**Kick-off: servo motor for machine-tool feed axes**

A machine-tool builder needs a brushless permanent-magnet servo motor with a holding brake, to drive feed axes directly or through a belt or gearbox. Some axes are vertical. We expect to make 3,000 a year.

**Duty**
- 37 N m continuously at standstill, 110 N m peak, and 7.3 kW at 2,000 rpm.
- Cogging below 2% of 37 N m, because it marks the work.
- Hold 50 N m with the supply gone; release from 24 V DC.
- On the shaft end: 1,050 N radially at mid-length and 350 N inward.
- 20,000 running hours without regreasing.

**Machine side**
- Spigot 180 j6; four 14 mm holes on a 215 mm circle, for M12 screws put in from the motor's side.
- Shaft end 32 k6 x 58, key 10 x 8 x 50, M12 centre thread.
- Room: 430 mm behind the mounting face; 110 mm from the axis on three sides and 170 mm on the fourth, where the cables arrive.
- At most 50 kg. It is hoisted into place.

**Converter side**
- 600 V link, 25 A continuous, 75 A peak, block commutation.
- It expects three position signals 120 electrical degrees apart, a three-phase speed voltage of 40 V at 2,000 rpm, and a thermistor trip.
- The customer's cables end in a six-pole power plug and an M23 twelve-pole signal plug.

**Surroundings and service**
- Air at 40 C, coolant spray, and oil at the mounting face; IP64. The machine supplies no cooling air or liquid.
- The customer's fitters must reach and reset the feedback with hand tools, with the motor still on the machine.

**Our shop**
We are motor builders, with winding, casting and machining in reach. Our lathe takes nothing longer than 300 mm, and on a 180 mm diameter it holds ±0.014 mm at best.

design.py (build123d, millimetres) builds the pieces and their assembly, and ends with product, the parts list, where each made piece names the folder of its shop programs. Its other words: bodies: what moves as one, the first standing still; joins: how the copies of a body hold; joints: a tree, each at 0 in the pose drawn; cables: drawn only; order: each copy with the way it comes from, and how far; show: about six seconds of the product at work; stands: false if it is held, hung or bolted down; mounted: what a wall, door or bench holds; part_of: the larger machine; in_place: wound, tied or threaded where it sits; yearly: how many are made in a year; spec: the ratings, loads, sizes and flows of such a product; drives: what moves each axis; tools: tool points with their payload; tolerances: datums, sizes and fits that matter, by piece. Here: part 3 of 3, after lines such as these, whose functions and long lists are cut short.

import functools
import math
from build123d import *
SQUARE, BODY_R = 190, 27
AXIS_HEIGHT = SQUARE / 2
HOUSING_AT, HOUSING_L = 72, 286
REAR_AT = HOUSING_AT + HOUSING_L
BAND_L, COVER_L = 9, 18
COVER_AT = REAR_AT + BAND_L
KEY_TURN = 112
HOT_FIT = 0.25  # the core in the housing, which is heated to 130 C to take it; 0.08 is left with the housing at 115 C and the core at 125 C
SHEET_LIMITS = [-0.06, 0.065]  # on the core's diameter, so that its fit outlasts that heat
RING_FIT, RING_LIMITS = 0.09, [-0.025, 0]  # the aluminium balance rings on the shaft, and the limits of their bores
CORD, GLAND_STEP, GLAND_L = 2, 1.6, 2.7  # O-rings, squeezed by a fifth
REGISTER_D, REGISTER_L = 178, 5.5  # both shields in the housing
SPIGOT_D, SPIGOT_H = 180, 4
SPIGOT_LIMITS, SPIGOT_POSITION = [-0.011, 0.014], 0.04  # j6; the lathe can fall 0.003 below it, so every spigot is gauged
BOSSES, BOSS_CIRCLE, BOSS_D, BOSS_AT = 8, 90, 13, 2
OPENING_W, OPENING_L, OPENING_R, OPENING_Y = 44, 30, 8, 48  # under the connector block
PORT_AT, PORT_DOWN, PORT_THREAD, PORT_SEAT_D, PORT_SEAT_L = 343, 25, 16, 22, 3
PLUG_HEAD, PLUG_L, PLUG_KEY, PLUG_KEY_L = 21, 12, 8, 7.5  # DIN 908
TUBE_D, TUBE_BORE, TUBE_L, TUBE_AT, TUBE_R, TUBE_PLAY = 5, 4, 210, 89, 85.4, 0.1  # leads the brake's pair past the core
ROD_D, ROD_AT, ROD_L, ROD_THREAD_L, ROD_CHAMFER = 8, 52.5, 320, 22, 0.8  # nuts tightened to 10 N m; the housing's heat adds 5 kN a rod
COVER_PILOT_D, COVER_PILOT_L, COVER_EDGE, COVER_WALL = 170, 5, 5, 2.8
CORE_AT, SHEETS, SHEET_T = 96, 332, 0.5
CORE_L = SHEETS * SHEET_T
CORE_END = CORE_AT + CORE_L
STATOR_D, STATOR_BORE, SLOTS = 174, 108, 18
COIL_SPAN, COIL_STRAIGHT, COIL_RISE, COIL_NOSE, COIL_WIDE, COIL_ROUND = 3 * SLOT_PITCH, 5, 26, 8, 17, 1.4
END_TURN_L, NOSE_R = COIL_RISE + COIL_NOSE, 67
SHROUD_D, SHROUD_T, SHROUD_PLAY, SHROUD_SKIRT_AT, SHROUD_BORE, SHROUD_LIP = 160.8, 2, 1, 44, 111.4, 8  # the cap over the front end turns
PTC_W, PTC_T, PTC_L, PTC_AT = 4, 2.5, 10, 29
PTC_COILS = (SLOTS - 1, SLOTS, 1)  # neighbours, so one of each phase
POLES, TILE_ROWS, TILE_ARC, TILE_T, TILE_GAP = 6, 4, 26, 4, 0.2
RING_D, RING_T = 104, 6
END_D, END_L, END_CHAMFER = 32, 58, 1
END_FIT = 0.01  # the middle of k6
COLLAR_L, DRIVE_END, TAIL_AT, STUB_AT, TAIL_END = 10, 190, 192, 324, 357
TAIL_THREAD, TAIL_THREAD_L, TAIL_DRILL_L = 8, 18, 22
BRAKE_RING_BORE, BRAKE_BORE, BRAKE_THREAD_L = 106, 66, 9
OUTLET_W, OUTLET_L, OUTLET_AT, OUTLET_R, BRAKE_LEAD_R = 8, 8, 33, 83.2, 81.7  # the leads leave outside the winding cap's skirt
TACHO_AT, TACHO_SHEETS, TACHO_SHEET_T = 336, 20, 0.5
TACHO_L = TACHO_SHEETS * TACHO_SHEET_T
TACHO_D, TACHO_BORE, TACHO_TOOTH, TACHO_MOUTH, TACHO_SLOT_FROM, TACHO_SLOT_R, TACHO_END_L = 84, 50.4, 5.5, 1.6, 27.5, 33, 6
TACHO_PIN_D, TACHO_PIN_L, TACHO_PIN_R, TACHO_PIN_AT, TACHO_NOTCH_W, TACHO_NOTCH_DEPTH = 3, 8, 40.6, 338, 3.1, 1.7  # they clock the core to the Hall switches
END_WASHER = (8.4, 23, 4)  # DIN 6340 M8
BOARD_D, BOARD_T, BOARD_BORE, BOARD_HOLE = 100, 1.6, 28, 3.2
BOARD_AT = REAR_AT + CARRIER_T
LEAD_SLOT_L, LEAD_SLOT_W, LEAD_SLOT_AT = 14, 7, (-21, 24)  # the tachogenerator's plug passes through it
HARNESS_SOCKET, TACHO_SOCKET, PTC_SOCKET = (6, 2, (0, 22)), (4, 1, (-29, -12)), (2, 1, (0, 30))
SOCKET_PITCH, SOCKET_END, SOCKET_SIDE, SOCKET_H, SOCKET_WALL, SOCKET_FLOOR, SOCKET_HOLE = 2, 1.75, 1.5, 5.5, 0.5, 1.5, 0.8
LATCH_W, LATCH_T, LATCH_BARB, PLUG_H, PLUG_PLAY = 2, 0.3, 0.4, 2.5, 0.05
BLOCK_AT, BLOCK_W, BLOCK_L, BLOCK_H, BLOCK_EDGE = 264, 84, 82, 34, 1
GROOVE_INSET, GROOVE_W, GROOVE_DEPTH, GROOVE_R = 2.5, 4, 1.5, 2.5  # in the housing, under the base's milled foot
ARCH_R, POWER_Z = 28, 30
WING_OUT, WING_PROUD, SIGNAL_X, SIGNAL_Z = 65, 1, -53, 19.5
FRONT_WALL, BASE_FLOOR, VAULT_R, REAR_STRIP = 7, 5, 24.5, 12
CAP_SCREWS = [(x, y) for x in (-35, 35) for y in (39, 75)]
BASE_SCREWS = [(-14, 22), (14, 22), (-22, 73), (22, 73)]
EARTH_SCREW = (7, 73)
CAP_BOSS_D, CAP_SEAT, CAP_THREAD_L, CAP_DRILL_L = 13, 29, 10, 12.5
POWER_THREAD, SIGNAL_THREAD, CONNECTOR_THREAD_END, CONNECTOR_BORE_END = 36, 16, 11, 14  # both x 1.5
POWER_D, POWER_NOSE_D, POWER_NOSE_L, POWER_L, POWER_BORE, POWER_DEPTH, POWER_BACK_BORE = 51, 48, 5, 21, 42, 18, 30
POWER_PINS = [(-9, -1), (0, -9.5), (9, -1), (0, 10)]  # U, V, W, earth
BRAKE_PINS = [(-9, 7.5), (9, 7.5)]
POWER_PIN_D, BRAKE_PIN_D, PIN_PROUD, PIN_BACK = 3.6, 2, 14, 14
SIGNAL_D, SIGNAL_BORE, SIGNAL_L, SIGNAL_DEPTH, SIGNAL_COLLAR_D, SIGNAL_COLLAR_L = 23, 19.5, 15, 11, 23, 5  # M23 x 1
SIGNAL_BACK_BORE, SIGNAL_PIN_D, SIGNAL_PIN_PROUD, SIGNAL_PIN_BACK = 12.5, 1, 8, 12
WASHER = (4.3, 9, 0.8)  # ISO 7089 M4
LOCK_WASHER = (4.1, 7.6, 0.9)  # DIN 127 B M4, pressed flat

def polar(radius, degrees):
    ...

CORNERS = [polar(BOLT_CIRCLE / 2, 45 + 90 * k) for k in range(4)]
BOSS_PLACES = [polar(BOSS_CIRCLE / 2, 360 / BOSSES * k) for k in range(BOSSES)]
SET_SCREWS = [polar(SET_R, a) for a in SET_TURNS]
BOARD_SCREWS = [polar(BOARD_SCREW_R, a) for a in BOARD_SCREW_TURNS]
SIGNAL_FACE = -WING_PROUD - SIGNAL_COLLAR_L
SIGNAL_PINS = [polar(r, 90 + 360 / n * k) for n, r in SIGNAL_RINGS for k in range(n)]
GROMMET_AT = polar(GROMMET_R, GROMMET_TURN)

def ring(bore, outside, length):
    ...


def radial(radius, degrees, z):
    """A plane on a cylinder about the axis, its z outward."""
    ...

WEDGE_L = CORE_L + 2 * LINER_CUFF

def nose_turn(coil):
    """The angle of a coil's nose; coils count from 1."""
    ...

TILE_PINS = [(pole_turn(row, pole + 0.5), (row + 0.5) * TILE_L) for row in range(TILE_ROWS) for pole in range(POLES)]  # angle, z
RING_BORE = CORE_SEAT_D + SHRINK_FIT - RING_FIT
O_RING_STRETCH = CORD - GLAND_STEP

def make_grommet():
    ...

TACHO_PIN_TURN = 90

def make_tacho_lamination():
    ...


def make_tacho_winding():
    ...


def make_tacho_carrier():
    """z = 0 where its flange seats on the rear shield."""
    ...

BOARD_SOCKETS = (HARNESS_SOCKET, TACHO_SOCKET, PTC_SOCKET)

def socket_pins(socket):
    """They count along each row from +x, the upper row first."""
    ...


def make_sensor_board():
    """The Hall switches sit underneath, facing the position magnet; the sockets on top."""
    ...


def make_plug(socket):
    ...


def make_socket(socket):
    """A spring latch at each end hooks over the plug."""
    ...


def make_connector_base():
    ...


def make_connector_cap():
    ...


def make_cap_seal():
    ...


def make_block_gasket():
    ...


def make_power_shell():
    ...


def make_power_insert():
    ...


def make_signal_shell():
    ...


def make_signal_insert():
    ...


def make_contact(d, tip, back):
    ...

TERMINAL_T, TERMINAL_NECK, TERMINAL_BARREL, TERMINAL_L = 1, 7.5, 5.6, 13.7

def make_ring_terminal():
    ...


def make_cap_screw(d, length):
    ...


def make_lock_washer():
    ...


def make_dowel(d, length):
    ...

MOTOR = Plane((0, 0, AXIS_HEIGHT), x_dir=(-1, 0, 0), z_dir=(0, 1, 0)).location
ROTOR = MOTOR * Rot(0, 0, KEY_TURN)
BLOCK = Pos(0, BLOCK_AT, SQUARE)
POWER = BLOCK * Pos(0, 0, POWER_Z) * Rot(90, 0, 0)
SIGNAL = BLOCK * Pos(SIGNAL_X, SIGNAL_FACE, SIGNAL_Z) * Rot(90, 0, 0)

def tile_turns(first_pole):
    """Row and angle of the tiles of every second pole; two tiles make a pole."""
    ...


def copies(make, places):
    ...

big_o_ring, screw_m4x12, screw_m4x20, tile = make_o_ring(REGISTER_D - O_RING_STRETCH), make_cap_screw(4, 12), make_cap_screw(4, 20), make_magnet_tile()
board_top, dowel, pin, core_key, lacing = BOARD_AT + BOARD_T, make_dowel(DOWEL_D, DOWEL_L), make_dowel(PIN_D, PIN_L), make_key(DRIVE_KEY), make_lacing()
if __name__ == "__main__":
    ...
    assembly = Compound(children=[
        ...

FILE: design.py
        ROTOR * Pos(0, 0, REAR_AT) * ring(*END_WASHER),  # Hub washer-1
        ROTOR * Pos(0, 0, REAR_AT + END_WASHER[2]) * make_cap_screw(TAIL_THREAD, 20),  # Hub screw with thread lock-1
        MOTOR * Pos(0, 0, REAR_AT) * make_tacho_carrier(),  # Tacho carrier-1
        MOTOR * radial(TACHO_PIN_R, TACHO_PIN_TURN, TACHO_PIN_AT).location * make_dowel(TACHO_PIN_D, TACHO_PIN_L),  # Tacho pin-1
        *copies(make_tacho_lamination, [MOTOR * Pos(0, 0, TACHO_AT + k * TACHO_SHEET_T) for k in range(TACHO_SHEETS)]),  # Tacho lamination
        MOTOR * Pos(0, 0, TACHO_AT) * make_tacho_winding(),  # Tacho winding-1
        *copies(lambda: ring(*WASHER), [MOTOR * Pos(x, y, BOARD_AT) for x, y in SET_SCREWS]),  # Carrier washer
        *[MOTOR * Pos(x, y, BOARD_AT + WASHER[2]) * screw_m4x12 for x, y in SET_SCREWS],  # Carrier screw
        MOTOR * Pos(0, 0, BOARD_AT) * make_sensor_board(),  # Hall sensor board-1
        *copies(lambda: make_cap_screw(3, 8), [MOTOR * Pos(x, y, board_top) for x, y in BOARD_SCREWS]),  # Board screw
        MOTOR * Pos(*HARNESS_SOCKET[2], board_top) * make_socket(HARNESS_SOCKET),  # Harness socket-1
        MOTOR * Pos(*HARNESS_SOCKET[2], board_top) * make_plug(HARNESS_SOCKET),  # Harness plug-1
        MOTOR * Pos(*TACHO_SOCKET[2], board_top) * make_socket(TACHO_SOCKET),  # Tacho socket-1
        MOTOR * Pos(*TACHO_SOCKET[2], board_top) * make_plug(TACHO_SOCKET),  # Tacho plug-1
        MOTOR * Pos(*PTC_SOCKET[2], board_top) * make_socket(PTC_SOCKET),  # Thermistor socket-1
        MOTOR * Pos(*PTC_SOCKET[2], board_top) * make_plug(PTC_SOCKET),  # Thermistor plug-1
        MOTOR * Pos(*GROMMET_AT, REAR_AT - REGISTER_L) * make_grommet(),  # Grommet-1
        BLOCK * Pos(0, 0, -GROOVE_DEPTH) * make_block_gasket(),  # Block gasket-1
        BLOCK * make_connector_base(),  # Connector base-1
        BLOCK * make_cap_seal(),  # Cap seal-1
        BLOCK * make_connector_cap(),  # Connector cap-1
        *[BLOCK * Pos(x, y, BASE_FLOOR) * screw_m4x12 for x, y in BASE_SCREWS],  # Base screw
        *[BLOCK * Pos(x, y, CAP_SEAT) * screw_m4x20 for x, y in CAP_SCREWS],  # Cap screw
        BLOCK * Pos(*EARTH_SCREW, BASE_FLOOR) * Rot(0, 0, -90) * make_ring_terminal(),  # Earth terminal-1
        BLOCK * Pos(*EARTH_SCREW, BASE_FLOOR + TERMINAL_T) * make_lock_washer(),  # Earth lock washer-1
        BLOCK * Pos(*EARTH_SCREW, BASE_FLOOR + TERMINAL_T + LOCK_WASHER[2]) * make_cap_screw(4, 16),  # Earth screw-1
        POWER * make_power_shell(),  # Power connector shell-1
        POWER * make_power_insert(),  # Power connector insert-1
        *copies(lambda: make_contact(POWER_PIN_D, POWER_L - POWER_DEPTH + PIN_PROUD, PIN_BACK), [POWER * Pos(*p) for p in POWER_PINS]),  # Power contact
        *copies(lambda: make_contact(BRAKE_PIN_D, POWER_L - POWER_DEPTH + PIN_PROUD, PIN_BACK), [POWER * Pos(*p) for p in BRAKE_PINS]),  # Brake contact
        SIGNAL * make_signal_shell(),  # Signal connector shell-1
        SIGNAL * make_signal_insert(),  # Signal connector insert-1
        *copies(lambda: make_contact(SIGNAL_PIN_D, SIGNAL_L - SIGNAL_DEPTH + SIGNAL_PIN_PROUD, SIGNAL_PIN_BACK), [SIGNAL * Pos(*p) for p in SIGNAL_PINS]),  # Signal contact
    ])


# ======== Product
FRONT, REAR, ABOVE, BELOW, NEAR = [0, -1, 0], [0, 1, 0], [0, 0, 1], [0, 0, -1], [1, 0, 0]
PAINT = "#515458 paint"
BRAKE = "permanent-magnet holding brake 60 N m, 24 V DC, 34 W, 150 x 52, bore 42"
POWER_CONNECTOR = "power connector, receptacle size 3, 4 + 2 pins, 630 V 70 A, thread M36 x 1.5"
SIGNAL_CONNECTOR = "signal connector, receptacle M23, 12 pins, 160 V 7 A, thread M16 x 1.5"
FRONT_BEARING_NAME, REAR_BEARING_NAME = (f"deep-groove ball bearing {size}, greased for 150 C" for size in ("6307-2Z/C3, 35 x 80 x 21", "6206-2Z/C3, 30 x 62 x 16"))
TILES = TILE_ROWS * POLES
SOCKET_USES = ("Harness", "Tacho", "Thermistor")


def named(piece, count, first=1):
    return [f"{piece}-{k}" for k in range(first, first + count)]


def made(folder, material, finish, **more):
    return {"folder": folder, "material": material, "finish": finish, **more}


def bought(name, material, finish, grams, **more):
    return {"bought": name, "material": material, "finish": finish, "grams": grams, **more}


def thread(male, d, pitch, start, end):
    return {"male": male, "d": d, "pitch": pitch, "from": list(start), "to": list(end)}


def put(copies, way=None, travel=20):
    return {"put": [copies] if isinstance(copies, str) else copies, **({"from": way, "travel": travel} if way else {})}


def stack(piece, count):
    return [put(name, REAR, 2) for name in named(piece, count)]


def bonded(piece, count):
    """The sheets of a core are baked together by their varnish."""
    return [[a, b, "glue"] for a, b in zip(named(piece, count), named(piece, count - 1, 2))]


def lead(d, finish, *points):
    return {"d": d, "finish": finish, "through": [["frame", list(p), list(way)] for p, way in points]}


def world(x, y, station):
    """A point given across the motor's axis, in the product's frame."""
    return -x, station, AXIS_HEIGHT + y


def outward(turn):
    """The way out from the axis, at an angle on the rotor."""
    x, z = polar(1, turn + KEY_TURN)
    return [-x, 0, z]


NOSE_AT = CORE_END + END_TURN_L
POWER_HEIGHT, SIGNAL_HEIGHT = SQUARE + POWER_Z, SQUARE + SIGNAL_Z
PIN_END, SIGNAL_PIN_END = BLOCK_AT + PIN_BACK, BLOCK_AT + SIGNAL_FACE + SIGNAL_PIN_BACK
RISER_AT, BEND = BLOCK_AT + OPENING_Y, 16
PHASE_COILS, LINK_RADII, LINK_H = (2, 4, 6), (62, 66, 70), 14  # the first coils of U, V and W; where their links lie
BESIDE_STITCH = 5  # degrees from the middle of a nose to its two leads, each toward the coil side that it comes from
PLUG_TOP = BOARD_AT + BOARD_T + SOCKET_H + PLUG_H
BUNDLE = [polar(0.75, 90 * k) for k in range(4)] + [polar(2, 220 + 40 * k) for k in range(9)]  # the thirteen wires in the grommet
HARNESS_PINS, TACHO_PINS, PTC_PINS = (socket_pins(socket) for socket in BOARD_SOCKETS)
HARNESS_CORES = {1: "red", 2: "blue", 7: "green", 9: "orange", 8: "purple", 11: "brown", 12: "black", 6: "grey", 5: "white", 3: "yellow", 4: "yellow"}  # the plug's poles, in the order of the signal pins
FAR_SIDE = [-1, 0, 0]


def power_pin(pin):
    return (pin[0], PIN_END, POWER_HEIGHT + pin[1]), FRONT


def signal_pin(pin):
    return (SIGNAL_X + pin[0], SIGNAL_PIN_END, SIGNAL_HEIGHT + pin[1]), FRONT


def phase_lead(coil, riser_x, pin, finish):
    x, _, z = start = world(*polar(NOSE_R, nose_turn(coil) + BESIDE_STITCH), NOSE_AT)
    height = POWER_HEIGHT + pin[1]
    across = (0.75 * x, RISER_AT, z + (12 if abs(x) > BEND else BEND)), (-x, 0, 48)
    return lead(4, finish, (start, REAR), across, ((riser_x, RISER_AT, height - BEND), ABOVE), ((pin[0], RISER_AT - BEND, height), FRONT), power_pin(pin))


def earth_lead(pin):
    x, station, z = EARTH_SCREW[0], BLOCK_AT + EARTH_SCREW[1] - TERMINAL_L, SQUARE + BASE_FLOOR + TERMINAL_BARREL / 2
    rise = POWER_HEIGHT + pin[1] - z
    return lead(4, "#9bbb2a plastic", ((x, station, z), FRONT), ((x - 0.5, station - rise / 2, z + rise / 2), ABOVE), ((pin[0], station - rise, z + rise), FRONT), power_pin(pin))


def brake_lead(side, pin, finish):
    x, height, low, high, end = 0.8 * side, POWER_HEIGHT + pin[1], AXIS_HEIGHT + BRAKE_LEAD_R, AXIS_HEIGHT + TUBE_R, TUBE_AT + TUBE_L
    return lead(1.5, finish, ((x, OUTLET_AT + OUTLET_L, low), REAR), ((x, HOUSING_AT + 2, low), REAR), ((x, TUBE_AT - 1, high), REAR), ((x, end + 1, high), REAR),
                ((3 * side, end + 8, high + 7), ABOVE), ((14 * side, end + 4, height - 18), ABOVE), ((pin[0], PIN_END + 5, height), FRONT), power_pin(pin))


def bead_end(coil, side):
    return world(*polar(NOSE_R + side * PTC_L / 4, nose_turn(coil) - COIL_WIDE / 2 - 1), CORE_END + PTC_AT + PTC_W / 2)


def thermistor_link(first, second):
    (x0, y, z0), (x1, _, z1) = bead_end(first, 1), bead_end(second, -1)
    return lead(1, "yellow plastic", ((x0, y, z0), REAR), (((x0 + x1) / 2, NOSE_AT + 8, (z0 + z1) / 2), (x1 - x0, 0, z1 - z0)), ((x1, y, z1), FRONT))


def from_plug(pin, k):
    """A wire's way from the top of its plug forward through the grommet."""
    (u, v), (x, _, z) = BUNDLE[k], world(*GROMMET_AT, 0)
    start = world(*pin, PLUG_TOP)
    over = ((start[0] + x + u) / 2, PLUG_TOP + 6.5 + v, (start[2] + z + v) / 2)
    return (start, REAR), (over, (x + u - start[0], 0, z + v - start[2])), ((x + u, REAR_AT + 1, z + v), FRONT), ((x + u, RISER_AT + 26, z + v), FRONT)


def thermistor_lead(k, coil, side):
    x, y, z = bead_end(coil, side)
    return lead(1, "yellow plastic", *from_plug(PTC_PINS[k], len(HARNESS_CORES) + k), (world(*polar(NOSE_R, 45 - 15 * k), RISER_AT + 3 - 2 * k), (-0.6, 0, -0.8)), ((x, NOSE_AT + 2, z), FRONT), ((x, y, z), FRONT))

def harness_core(k, pole, colour):
    """One of the eleven cores from the board's plug to the signal connector, in a round bundle."""
    u, v = BUNDLE[k]
    return lead(1, f"{colour} plastic", *from_plug(HARNESS_PINS[pole - 1], k), ((u - 17, RISER_AT + 7 + v, SQUARE - 6), ABOVE), ((u - 17, RISER_AT - 8, SQUARE + 15 + v), FRONT),
                ((u - 17, BLOCK_AT + 31, SQUARE + 15 + v), FRONT), ((-28, BLOCK_AT + 22 - u, SQUARE + 17 + v), FAR_SIDE), signal_pin(SIGNAL_PINS[k]))


def tacho_lead(k, finish):
    (x, y), (pin_x, pin_y) = (LEAD_SLOT_AT[0] + 1.5 * (1.5 - k), LEAD_SLOT_AT[1]), TACHO_PINS[k]
    return lead(1, finish, (world(x, y, TACHO_AT + TACHO_L + TACHO_END_L), REAR), (world(x, y, BOARD_AT + BOARD_T), REAR),
                (world((x + pin_x) / 2, (y + pin_y) / 2, PLUG_TOP + 7), (x - pin_x, 0, pin_y - y)), (world(pin_x, pin_y, PLUG_TOP), FRONT))


def link(start, end, radius):
    """The coils' wire from one angle to another over the noses, in a sleeve."""
    middle = (start + end) / 2
    x, z = polar(end - start, middle + 90)
    return lead(3, "#e8dcb5 plastic", (world(*polar(NOSE_R, start), NOSE_AT), REAR), (world(*polar(radius, middle), NOSE_AT + LINK_H), (-x, 0, z)), (world(*polar(NOSE_R, end), NOSE_AT), FRONT))


def phase_links(coil, radius):
    """From its first coil a phase runs on from pole to pole. Each link joins like leads, so every second coil is reversed; the last coil ends in the star point."""
    turns = [nose_turn(coil) - COIL_SPAN * k for k in range(POLES)]
    sides = (-BESIDE_STITCH, BESIDE_STITCH) * (POLES // 2)
    links = [link(a + side, b + side, radius) for a, b, side in zip(turns, turns[1:], sides)]
    last, star = turns[-1] % 360, nose_turn(PHASE_COILS[1]) + COIL_SPAN
    return links + ([link(last + BESIDE_STITCH, star + BESIDE_STITCH, radius)] if last != star else [])


ROTOR_COPIES = ["Drive shaft-1", "Tail shaft-1", "Rotor core-1", *named("Core key", 2), *named("Tile pin", TILES), *named("Balance ring", 2), *named("North magnet", TILES), *named("South magnet", TILES), "Rotor band-1", "Shaft sleeve-1", "Shaft key-1",
                "Front bearing inner ring-1", "Rear bearing inner ring-1", "Circlip-1", "Brake armature-1", "Brake key-1", "Brake shim-1", "Tacho hub-1", "Tacho key-1", "Tacho magnet ring-1", "Position encoder magnet-1", "Hub washer-1", "Hub screw with thread lock-1"]
KEY_WAY = outward(90)
MIDDLE_SHEET = f"Stator lamination-{SHEETS // 2}"
SHAFT_POINT = [0, -END_L / 2, AXIS_HEIGHT]

product = {
    "name": "AC servo motor",
    "yearly": 3000,
    "part_of": "machine tool feed axis",
    "stands": False,
    "mounted": ["Front shield-1"],
    # Screws and tie rods go in with thread lock (the earth screw goes in bare), the connectors with thread sealant
    "pieces": {
        "Housing": made("housing", "aluminium 6063-T6", PAINT),
        "Front shield": made("front_shield", "aluminium A356", "#7b7a74 paint"),
        "Rear shield": made("rear_shield", "aluminium A380", "#45b3a6 paint"),
        "Rear cover": made("rear_cover", "aluminium A380", PAINT),
        "Housing dowel": {"bought": "ISO2338 5x12"},
        "Tie rod": made("tie_rod", "alloy steel 42CrMo4", "blackened steel", threads=[thread(True, ROD_D, 1.25, (0, 0, z), (0, 0, z + ROD_THREAD_L)) for z in (0, ROD_L - ROD_THREAD_L)]),
        "Tie rod nut": {"bought": "ISO4032 M8", "finish": PAINT},
        "Shield O-ring": {"bought": f"ORING {REGISTER_D - O_RING_STRETCH:g}x{CORD}", "material": "rubber FKM"},
        "Cover O-ring": {"bought": f"ORING {COVER_PILOT_D - O_RING_STRETCH:g}x{CORD}", "material": "rubber FKM"},
        "Cover screw": {"bought": "ISO4762 M4x20"},
        "Neck plug": {"bought": "ISO10642 M10x16", "finish": "zinc steel"},
        "Side plug": bought("hexagon socket screw plug DIN 908 M16 x 1.5 with sealing ring", "mild steel S235", PAINT, 22, threads=[thread(True, PORT_THREAD, 1.5, (0, 0, 0), (0, 0, -PLUG_L))]),
        "Rating plate": made("rating_plate", "stainless steel 304", "stainless steel"),
        "Drive rivet": bought("grooved pin 2.5 x 5, round head, steel, ISO 8746", "mild steel S235", "nickel", 0.3),
        "Hoisting label": bought("self-adhesive polyester label 74 x 36 x 0.2, oil-resistant, printed with the hoisting picture", "PET", "yellow plastic", 0.7),
        "Stator lamination": made("stator_lamination", "electrical steel M400-50A", "grey steel"),
        "End disc": made("end_disc", "PET", "#e9e6dc plastic"),
        "Slot liner": bought("slot liner, aramid paper 0.3 mm, class H, creased and cut to 172", "aramid paper", "#e8dcb5 plastic", 2.9),
        "Slot wedge": made("slot_wedge", "PPS-GF40", "#8a5a2b plastic"),
        "Stator coil": bought("enamelled copper winding wire 3 x 1.25 mm, class F, 600 V 27 A; 12 turns", "copper", "copper", 232),  # the maker winds the bought wire
        "Front phase paper": bought("phase insulation, aramid paper tape 0.3 mm, class H, front end", "aramid paper", "#e8dcb5 plastic", 6),
        "Rear phase paper": bought("phase insulation, aramid paper tape 0.3 mm, class H, rear end", "aramid paper", "#e8dcb5 plastic", 6),
        "Winding lacing": bought("lacing tape, braided glass fibre 3 x 0.3, class H", "glass fibre", "white plastic", 3),
        "Winding cap": made("winding_cap", "PPS-GF40", "#8a5a2b plastic"),
        "Thermistor": bought("triple PTC thermistor 150 C for windings, DIN 44082, thermal cut-out", "ceramic", "white plastic", 0.5),
        "Stator pin": {"bought": "ISO2338 6x10"},
        "Lead tube": bought("insulating tube, epoxy and glass fibre, 5 x 4 x 210, class H", "glass fibre", "#c9c08e plastic", 2.8),
        "Drive shaft": made("drive_shaft", "steel C45", "bright steel"),
        "Tail shaft": made("tail_shaft", "steel C45", "bright steel"),
        "Rotor core": made("rotor_core", "structural steel S355", "steel"),
        "Core key": bought("parallel key DIN6885 A 14 x 9 x 40, steel C45", "steel C45", "bright steel", 36),
        "Tile pin": {"bought": "ISO2338 6x10", "material": "stainless steel 304", "finish": "stainless steel"},  # austenitic, so that it shunts no flux
        "Balance ring": made("balance_ring", "aluminium 6061-T6", "aluminium"),
        "North magnet": bought("samarium-cobalt arc magnet R52.8 x R48.8 x 41.3, 26 degrees, Sm2Co17, Br 1.05 T, north outside", "samarium-cobalt", "#8f9398 metal", 31.7),
        "South magnet": bought("samarium-cobalt arc magnet R52.8 x R48.8 x 41.3, 26 degrees, Sm2Co17, Br 1.05 T, south outside", "samarium-cobalt", "#8f9398 metal", 31.7),
        "Rotor band": bought("glass-fibre banding tape with epoxy resin, 0.2 x 20, class H", "glass fibre", "#c9c08e plastic", 41),
        "Shaft sleeve": made("shaft_sleeve", "case-hardening steel 16MnCr5", "bright steel"),
        "Shaft key": bought("parallel key DIN6885 A 10 x 8 x 50, steel C45", "steel C45", "bright steel", 30),
        "Shaft seal": bought("rotary shaft seal 45 x 62 x 8, type A, FKM", "rubber FKM", "black rubber", 25),
        "Front bearing inner ring": bought(FRONT_BEARING_NAME, "bearing steel 100Cr6", "bright steel", 130),
        "Front bearing outer ring": bought(FRONT_BEARING_NAME, "bearing steel 100Cr6", "bright steel", 330),
        "Rear bearing inner ring": bought(REAR_BEARING_NAME, "bearing steel 100Cr6", "bright steel", 60),
        "Rear bearing outer ring": bought(REAR_BEARING_NAME, "bearing steel 100Cr6", "bright steel", 140),
        "Circlip": bought("shaft circlip DIN 471 30 x 1.5, groove 28.6 x 1.6", "spring steel", "blackened spring steel", 3.2, flexible=True),
        "Wave washer": bought("wave spring washer for bearing 6206, 61.6 x 52.3 x 0.7, 120 N", "spring steel", "bright steel", 4.6),
        "Brake magnet body": bought(BRAKE, "mild steel S235", "zinc steel", 2150, threads=[thread(False, 4, 0.7, (x, y, 0), (x, y, BRAKE_THREAD_L)) for x, y in BOSS_PLACES]),
        "Brake armature": bought(BRAKE, "mild steel S235", "nitrided grey steel", 1200),
        "Brake key": bought("parallel key DIN6885 A 12 x 8 x 25, steel C45", "steel C45", "bright steel", 17),
        "Brake shim": bought("shim ring DIN 988 42 x 52 x 1", "spring steel", "bright steel", 5.7),
        "Brake dowel": {"bought": "ISO2338 5x12"},
        "Sealing ring": bought("bonded sealing washer for M4, 4.1 x 7.2 x 1, steel with an FKM lip", "mild steel S235", "zinc steel", 0.2),
        "Brake screw": {"bought": "ISO4762 M4x30", "finish": "blackened steel"},
        "Tacho hub": made("tacho_hub", "free-cutting steel 11SMnPb30", "blackened steel"),
        "Tacho key": bought("parallel key DIN6885 A 6 x 6 x 20, steel C45", "steel C45", "bright steel", 5.3),
        "Tacho magnet ring": bought("ring magnet 49 x 42 x 12, six poles round the outside, flat in the bore, samarium-cobalt", "samarium-cobalt", "#8f9398 metal", 51),
        "Position encoder magnet": bought("encoder ring magnet 48 x 32 x 4, six poles on the face, flat in the bore, ferrite", "ferrite", "#303032 plastic", 20),
        "Hub washer": bought("thick hardened washer DIN 6340 M8, 23 x 4", "steel C45", "blackened steel", 11),
        "Hub screw with thread lock": {"bought": "ISO4762 M8x20"},
        "Tacho carrier": made("tacho_carrier", "aluminium 6061-T6", "aluminium"),
        "Tacho pin": {"bought": "ISO2338 3x8"},
        "Tacho lamination": made("tacho_lamination", "electrical steel M400-50A", "grey steel"),
        "Tacho winding": bought("enamelled copper winding wire 0.2 mm, class F; three phases in star, 40 V", "copper", "copper", 70),
        "Carrier washer": {"bought": "ISO7089 M4"},
        "Carrier screw": {"bought": "ISO4762 M4x12"},
        "Hall sensor board": made("sensor_board", "FR4", "green plastic"),
        "Board screw": {"bought": "ISO4762 M3x8"},
        "Harness socket": bought("latched board socket Harwin Datamate L-Tek, 2 x 6 poles, gold, 120 V 3 A, 125 C", "PPS-GF40", "black plastic", 0.8),
        "Harness plug": bought("crimp plug Harwin Datamate L-Tek, 2 x 6 poles, keyed, 125 C", "PPS-GF40", "black plastic", 0.7),
        "Tacho socket": bought("latched board socket Harwin Datamate L-Tek, 4 poles, gold, 120 V 3 A, 125 C", "PPS-GF40", "black plastic", 0.4),
        "Tacho plug": bought("crimp plug Harwin Datamate L-Tek, 4 poles, keyed, 125 C", "PPS-GF40", "black plastic", 0.3),
        "Thermistor socket": bought("latched board socket Harwin Datamate L-Tek, 2 poles, gold, 120 V 3 A, 125 C", "PPS-GF40", "black plastic", 0.2),
        "Thermistor plug": bought("crimp plug Harwin Datamate L-Tek, 2 poles, keyed, 125 C", "PPS-GF40", "black plastic", 0.15),
        "Grommet": bought("split silicone grommet for a 16 mm hole, 16 x 6.5, 3 mm panel, 180 C", "silicone", "black rubber", 1.9),
        "Block gasket": made("block_gasket", "rubber FKM", "black rubber"),
        "Connector base": made("connector_base", "aluminium A380", PAINT),
        "Cap seal": made("cap_seal", "rubber FKM", "black rubber"),
        "Connector cap": made("connector_cap", "aluminium A380", PAINT),
        "Base screw": {"bought": "ISO4762 M4x12"},
        "Cap screw": {"bought": "ISO4762 M4x20", "finish": "blackened steel"},
        "Earth terminal": bought("crimp ring terminal M4, bare, 4-6 mm2", "copper", "tin", 1.5),
        "Earth lock washer": bought("spring lock washer M4, DIN 127 B, 4.1 x 7.6 x 0.9", "spring steel", "zinc steel", 0.2),
        "Earth screw": {"bought": "ISO4762 M4x16"},
        "Power connector shell": bought(POWER_CONNECTOR, "brass C360", "nickel", 120, threads=[thread(True, POWER_THREAD, 1.5, (0, 0, 0), (0, 0, -FRONT_WALL))]),
        "Power connector insert": bought(POWER_CONNECTOR, "PBT-GF30 V0", "#1c4a32 plastic", 14),
        "Power contact": bought(POWER_CONNECTOR, "brass C360", "gold", 2.5),
        "Brake contact": bought(POWER_CONNECTOR, "brass C360", "gold", 0.8),
        "Signal connector shell": bought(SIGNAL_CONNECTOR, "brass C360", "nickel", 19, threads=[thread(True, SIGNAL_THREAD, 1.5, (0, 0, 0), (0, 0, -FRONT_WALL))]),
        "Signal connector insert": bought(SIGNAL_CONNECTOR, "PBT-GF30 V0", "black plastic", 3.6),
        "Signal contact": bought(SIGNAL_CONNECTOR, "brass C360", "gold", 0.2),
    },
    # The faces that the customer's machine fits, and the fits of aluminium on steel, which heat loosens
    "tolerances": {
        "Front shield": {"features": [{"at": [0, 0, -SPIGOT_H / 2], "d": SPIGOT_D, "size": SPIGOT_LIMITS, "position": SPIGOT_POSITION}]},
        "Drive shaft": {"features": [{"at": [0, 0, -END_L / 2], "d": END_D + END_FIT, "size": "js6"}]},
        "Housing": {"features": [{"at": [STATOR_D / 2, 0, CORE_AT + CORE_L / 2 - HOUSING_AT], "size": "JS6"}]},
        "Stator lamination": {"features": [{"at": [(STATOR_D + HOT_FIT) / 2, 0, SHEET_T / 2], "size": SHEET_LIMITS}]},
        "Balance ring": {"features": [{"at": [RING_BORE / 2, 0, RING_T / 2], "size": RING_LIMITS}]},
    },
    "bodies": {"frame": ["Housing-1"], "rotor": ROTOR_COPIES},
    "joins": [
        *bonded("Stator lamination", SHEETS),
        *[[name, "Housing-1", "press"] for name in named("Stator lamination", SHEETS)],  # the bonded core is shrunk in whole
        *[[name, "Housing-1", "press"] for name in ["Stator pin-1", *named("Housing dowel", 2)]],
        ["Lead tube-1", "Housing-1", "glue"],
        # Impregnating resin bonds discs, liners, coils, wedges, papers, thermistors and cap
        ["End disc-1", "Stator lamination-1", "glue"], ["End disc-2", f"Stator lamination-{SHEETS}", "glue"],
        *[[name, disc, "glue"] for name in named("Slot liner", SLOTS) for disc in named("End disc", 2)],
        *[[liner, name, "glue"] for piece in ("Stator coil", "Slot wedge") for liner, name in zip(named("Slot liner", SLOTS), named(piece, SLOTS))],
        ["Front phase paper-1", "Stator coil-1", "glue"], ["Rear phase paper-1", "Stator coil-1", "glue"],
        *[[name, "Stator coil-1", "tie"] for name in named("Winding lacing", 2)],
        *[[name, f"Stator coil-{coil}", "glue"] for name, coil in zip(named("Thermistor", len(PTC_COILS)), PTC_COILS)],
        ["Winding cap-1", "Stator lamination-1", "glue"],
        ["Drive shaft-1", "Rotor core-1", "press"], ["Tail shaft-1", "Rotor core-1", "press"],
        ["Core key-1", "Drive shaft-1", "press"], ["Core key-2", "Tail shaft-1", "press"],
        *[[name, "Rotor core-1", "press"] for name in named("Tile pin", TILES)],
        ["Balance ring-1", "Drive shaft-1", "press"], ["Balance ring-2", "Tail shaft-1", "press"],
        *[[name, "Rotor core-1", "glue"] for name in named("North magnet", TILES) + named("South magnet", TILES)],
        ["Rotor band-1", "North magnet-1", "glue"], ["Rotor band-1", f"South magnet-{TILES}", "glue"],  # its resin bonds it to every tile
        ["Shaft sleeve-1", "Drive shaft-1", "glue"],
        ["Shaft key-1", "Drive shaft-1", "press"], ["Brake key-1", "Drive shaft-1", "press"], ["Tacho key-1", "Tail shaft-1", "press"],
        ["Brake armature-1", "Drive shaft-1", "press"],
        ["Front bearing inner ring-1", "Drive shaft-1", "press"], ["Rear bearing inner ring-1", "Tail shaft-1", "press"], ["Circlip-1", "Tail shaft-1", "snap"],
        *[[name, "Front shield-1", "press"] for name in ["Shaft seal-1", *named("Brake dowel", 2)]],
        ["Tacho magnet ring-1", "Tacho hub-1", "glue"], ["Position encoder magnet-1", "Tacho hub-1", "glue"],
        *bonded("Tacho lamination", TACHO_SHEETS),
        [f"Tacho lamination-{TACHO_SHEETS}", "Tacho carrier-1", "glue"],
        ["Tacho winding-1", "Tacho lamination-1", "glue"], ["Tacho pin-1", "Tacho carrier-1", "press"],
        *[[f"{use} socket-1", "Hall sensor board-1", "solder"] for use in SOCKET_USES],
        *[[f"{use} plug-1", f"{use} socket-1", "snap"] for use in SOCKET_USES],
        ["Cap seal-1", "Connector base-1", "glue"],
        ["Grommet-1", "Rear shield-1", "snap"],
        ["Power connector insert-1", "Power connector shell-1", "press"], ["Signal connector insert-1", "Signal connector shell-1", "press"],  # they latch in their shells
        *[[name, "Housing-1", "press"] for name in named("Drive rivet", 2)],
        ["Hoisting label-1", "Housing-1", "glue"],
    ],
    "joints": [{"name": "shaft", "type": "hinge", "on": "frame", "moves": "rotor", "at": [0, 0, AXIS_HEIGHT], "axis": REAR}],
    "drives": [{"joint": "shaft", "by": [MIDDLE_SHEET, "Rotor core-1"], "rated": 37, "peak": 110, "speed": 12000, "brake": True}],
    "tools": [{"on": "Drive shaft-1", "at": SHAFT_POINT, "payload_kg": 107}],  # the shaft carries no weight; this is a belt's pull of 1050 N
    # Supply, all from the external converter, which also holds the stop circuit; all leads are insulated for 150 C:
    #   600 V link, 22 A lasting and 67 A peak: power pins U, V, W; 4 mm2 leads to the star winding (six coils a phase in series)
    #   protective earth: the top power pin; 4 mm2 lead to a ring terminal on a screw of its own in the housing
    #   24 V, 1.4 A: the two small power pins; 0.5 mm2 leads through the lead tube to the brake coil; they are drawn taut through the housing's opening as the front shield closes
    #   15 V, 55 mA: signal pins 1 and 2; two of the harness's eleven cores to the board, which feeds the three Hall switches
    #   back through seven more: the position signals U, V and W (pins 3 to 5), three tachogenerator phases and their star point (6 to 9)
    #   three thermistors in series, one in each phase: by their own plug and the board to signal pins 10 and 11, for the converter's trip input; pin 12 is free
    "cables": [
        phase_lead(PHASE_COILS[0], -10, POWER_PINS[0], "brown plastic"),
        phase_lead(PHASE_COILS[1], 0, POWER_PINS[1], "black plastic"),
        phase_lead(PHASE_COILS[2], 13, POWER_PINS[2], "grey plastic"),
        *[wire for coil, radius in zip(PHASE_COILS, LINK_RADII) for wire in phase_links(coil, radius)],
        earth_lead(POWER_PINS[3]),
        brake_lead(-1, BRAKE_PINS[0], "red plastic"), brake_lead(1, BRAKE_PINS[1], "blue plastic"),
        thermistor_lead(0, PTC_COILS[-1], 1), *[thermistor_link(a, b) for a, b in zip(PTC_COILS, PTC_COILS[1:])], thermistor_lead(1, PTC_COILS[0], -1),
        *[harness_core(k, pole, colour) for k, (pole, colour) in enumerate(HARNESS_CORES.items())],
        *[tacho_lead(k, f"{colour} plastic") for k, colour in enumerate(("brown", "black", "grey", "white"))],
    ],
    "order": [
        put("Housing-1"), put("Stator pin-1", BELOW, 15),
        {"group": "stator", "steps": [
            put("End disc-1"), *stack("Stator lamination", SHEETS), put("End disc-2", REAR, 2),
            put(named("Slot liner", SLOTS), REAR, WEDGE_L + 5),
            *[{"put": [name], "in_place": "wound"} for name in named("Stator coil", SLOTS)],  # wound on a former, then drawn in through the slots' mouths
            put(named("Slot wedge", SLOTS), REAR, WEDGE_L + END_TURN_L),
            *[{"put": [name], "in_place": "threaded"} for name in ("Front phase paper-1", "Rear phase paper-1")],
            put(named("Thermistor", len(PTC_COILS)), REAR, 10),
            *[{"put": [name], "in_place": "tied"} for name in named("Winding lacing", 2)],
            put("Winding cap-1", FRONT, END_TURN_L + 6)]},
        put("@stator", FRONT, NOSE_AT - HOUSING_AT + 10),
        put("Lead tube-1", FRONT, TUBE_AT + TUBE_L - SHROUD_SKIRT_AT + 5), put("Housing dowel-1", FRONT, 15), put("Housing dowel-2", REAR, 15),
        {"group": "rear", "steps": [
            put("Rear shield-1"), put("Shield O-ring-2", FRONT, 65), put("Wave washer-1", FRONT, 25), put(named("Tie rod", 4), FRONT, 20)]},
        put("@rear", REAR, REAR_AT - ROD_AT + 5),
        {"group": "rotor", "steps": [
            # Both lengths of the shaft go into the core in one heat; it has cooled before the tiles are set on
            put("Drive shaft-1"), put("Balance ring-1", REAR, 105), put("Core key-1", KEY_WAY, 15), put("Rotor core-1", REAR, 100),
            {"group": "tail", "steps": [put("Tail shaft-1"), put("Balance ring-2", FRONT, 86), put("Core key-2", KEY_WAY, 15)]},
            put("@tail", REAR, 82),
            *[put(name, outward(turn), 12) for name, (turn, _) in zip(named("Tile pin", TILES), TILE_PINS)],
            *[put(name, outward(turn), 10) for pole, piece in enumerate(("North magnet", "South magnet")) for name, (_, turn) in zip(named(piece, TILES), tile_turns(pole))],
            {"put": ["Rotor band-1"], "in_place": "wound"},
            put("Brake shim-1", FRONT, 140), put("Brake key-1", KEY_WAY, 15),
            put(["Brake magnet body-1", "Brake armature-1"], FRONT, 140),  # the warm hub first, then the energised body
            put(["Front bearing inner ring-1", "Front bearing outer ring-1"], FRONT, 105),
            put("Shaft sleeve-1", FRONT, 82),
            put(["Rear bearing inner ring-1", "Rear bearing outer ring-1"], REAR, 60),
            put("Circlip-1", REAR, 45),
            {"group": "front", "steps": [put("Front shield-1"), put("Shaft seal-1", REAR, 80), put(named("Brake dowel", 2), REAR, 15), put("Shield O-ring-1", REAR, 10)]},
            put("@front", FRONT, 140),
            put(named("Sealing ring", BOSSES), FRONT, 20), put(named("Brake screw", BOSSES), FRONT, 50)]},
        put("@rotor", FRONT, TAIL_END - ROD_AT + 5),
        *[{"put": [name], "path": [[0, -14, 0], [-x / 2, 0, y / 2]]} for name, (x, y) in zip(named("Tie rod nut", 4), CORNERS)],
        put("Tacho key-1", KEY_WAY, 8),
        {"group": "tacho rotor", "steps": [put("Tacho hub-1"), put("Tacho magnet ring-1", REAR, 26), put("Position encoder magnet-1", REAR, 8)]},
        put("@tacho rotor", REAR, 55), put("Hub washer-1", REAR, 20), put("Hub screw with thread lock-1", REAR, 35),
        {"group": "feedback", "steps": [
            put("Tacho carrier-1"), put("Tacho pin-1", ABOVE, 12),
            {"group": "tacho stator", "steps": [*stack("Tacho lamination", TACHO_SHEETS), {"put": ["Tacho winding-1"], "in_place": "wound"}]},
            put("@tacho stator", FRONT, 30),
            {"group": "board", "steps": [put("Hall sensor board-1"), put([f"{use} socket-1" for use in SOCKET_USES], REAR, 8)]},
            put("@board", REAR, 10), put(named("Board screw", 3), REAR, 14), put("Tacho plug-1", REAR, 12)]},
        put("@feedback", REAR, 50), put(named("Carrier washer", 3), REAR, 16), put(named("Carrier screw", 3), REAR, 26),
        # The harness comes made up and tested. Its plug goes through the signal connector's hole, the housing's opening and the grommet's hole; the split grommet follows
        {"group": "block", "steps": [put("Connector base-1"), put(["Signal connector shell-1", "Signal connector insert-1", *named("Signal contact", 12)], FRONT, 16)]},
        put("Block gasket-1", ABOVE, 10), put("@block", ABOVE, 20), put(named("Base screw", 4), ABOVE, 70),
        put(["Harness plug-1", "Thermistor plug-1"], REAR, 12), put("Grommet-1", REAR, 25),
        put("Earth terminal-1", ABOVE, 20), put("Earth lock washer-1", ABOVE, 20), put("Earth screw-1", ABOVE, 32),
        # The shells are screwed in empty, and the wired inserts latched in afterwards
        put(["Power connector shell-1", "Power connector insert-1", *named("Power contact", 4), *named("Brake contact", 2)], FRONT, 20),
        put("Cap seal-1", ABOVE, 45), put("Connector cap-1", ABOVE, 45), put(named("Cap screw", 4), ABOVE, 30),
        {"group": "cover", "steps": [put("Rear cover-1"), put("Cover O-ring-1", FRONT, 10)]},
        put("@cover", REAR, 20), put(named("Cover screw", 4), REAR, 30),
        put("Neck plug-1", ABOVE, 20), put("Side plug-1", NEAR, 15), put("Rating plate-1", NEAR, 10), put(named("Drive rivet", 2), NEAR, 10), put("Hoisting label-1", NEAR, 10), put("Shaft key-1", KEY_WAY, 15),
    ],
    "show": [{"move": {"shaft": 720}, "seconds": 2}, {"move": {"shaft": -180}, "seconds": 2}, {"move": {"shaft": -90}, "seconds": 0.8}, {"move": {"shaft": 0}, "seconds": 0.8}],
    "spec": {
        "size": [SQUARE, END_L + COVER_AT + COVER_L, POWER_HEIGHT + ARCH_R],
        "grams": 43000,  # 39 kg without a brake; the brake's 4 kg are an estimate
        "volts": 600, "watts": 7300, "ip": 64, "rpm": 2000,
        "ambient": 105,  # round the sensor board, at rated torque in air of 40 C
        "mates": [["Front shield-1", "PCD 215"], ["Drive shaft-1", "M12"]],
        "loads": [{"on": "Drive shaft-1", "newtons": 1050, "way": BELOW, "at": SHAFT_POINT}, {"on": "Drive shaft-1", "newtons": 350, "way": REAR, "at": [0, -END_L, AXIS_HEIGHT]}, {"joint": "shaft", "newton_metres": 45}],
    },
}
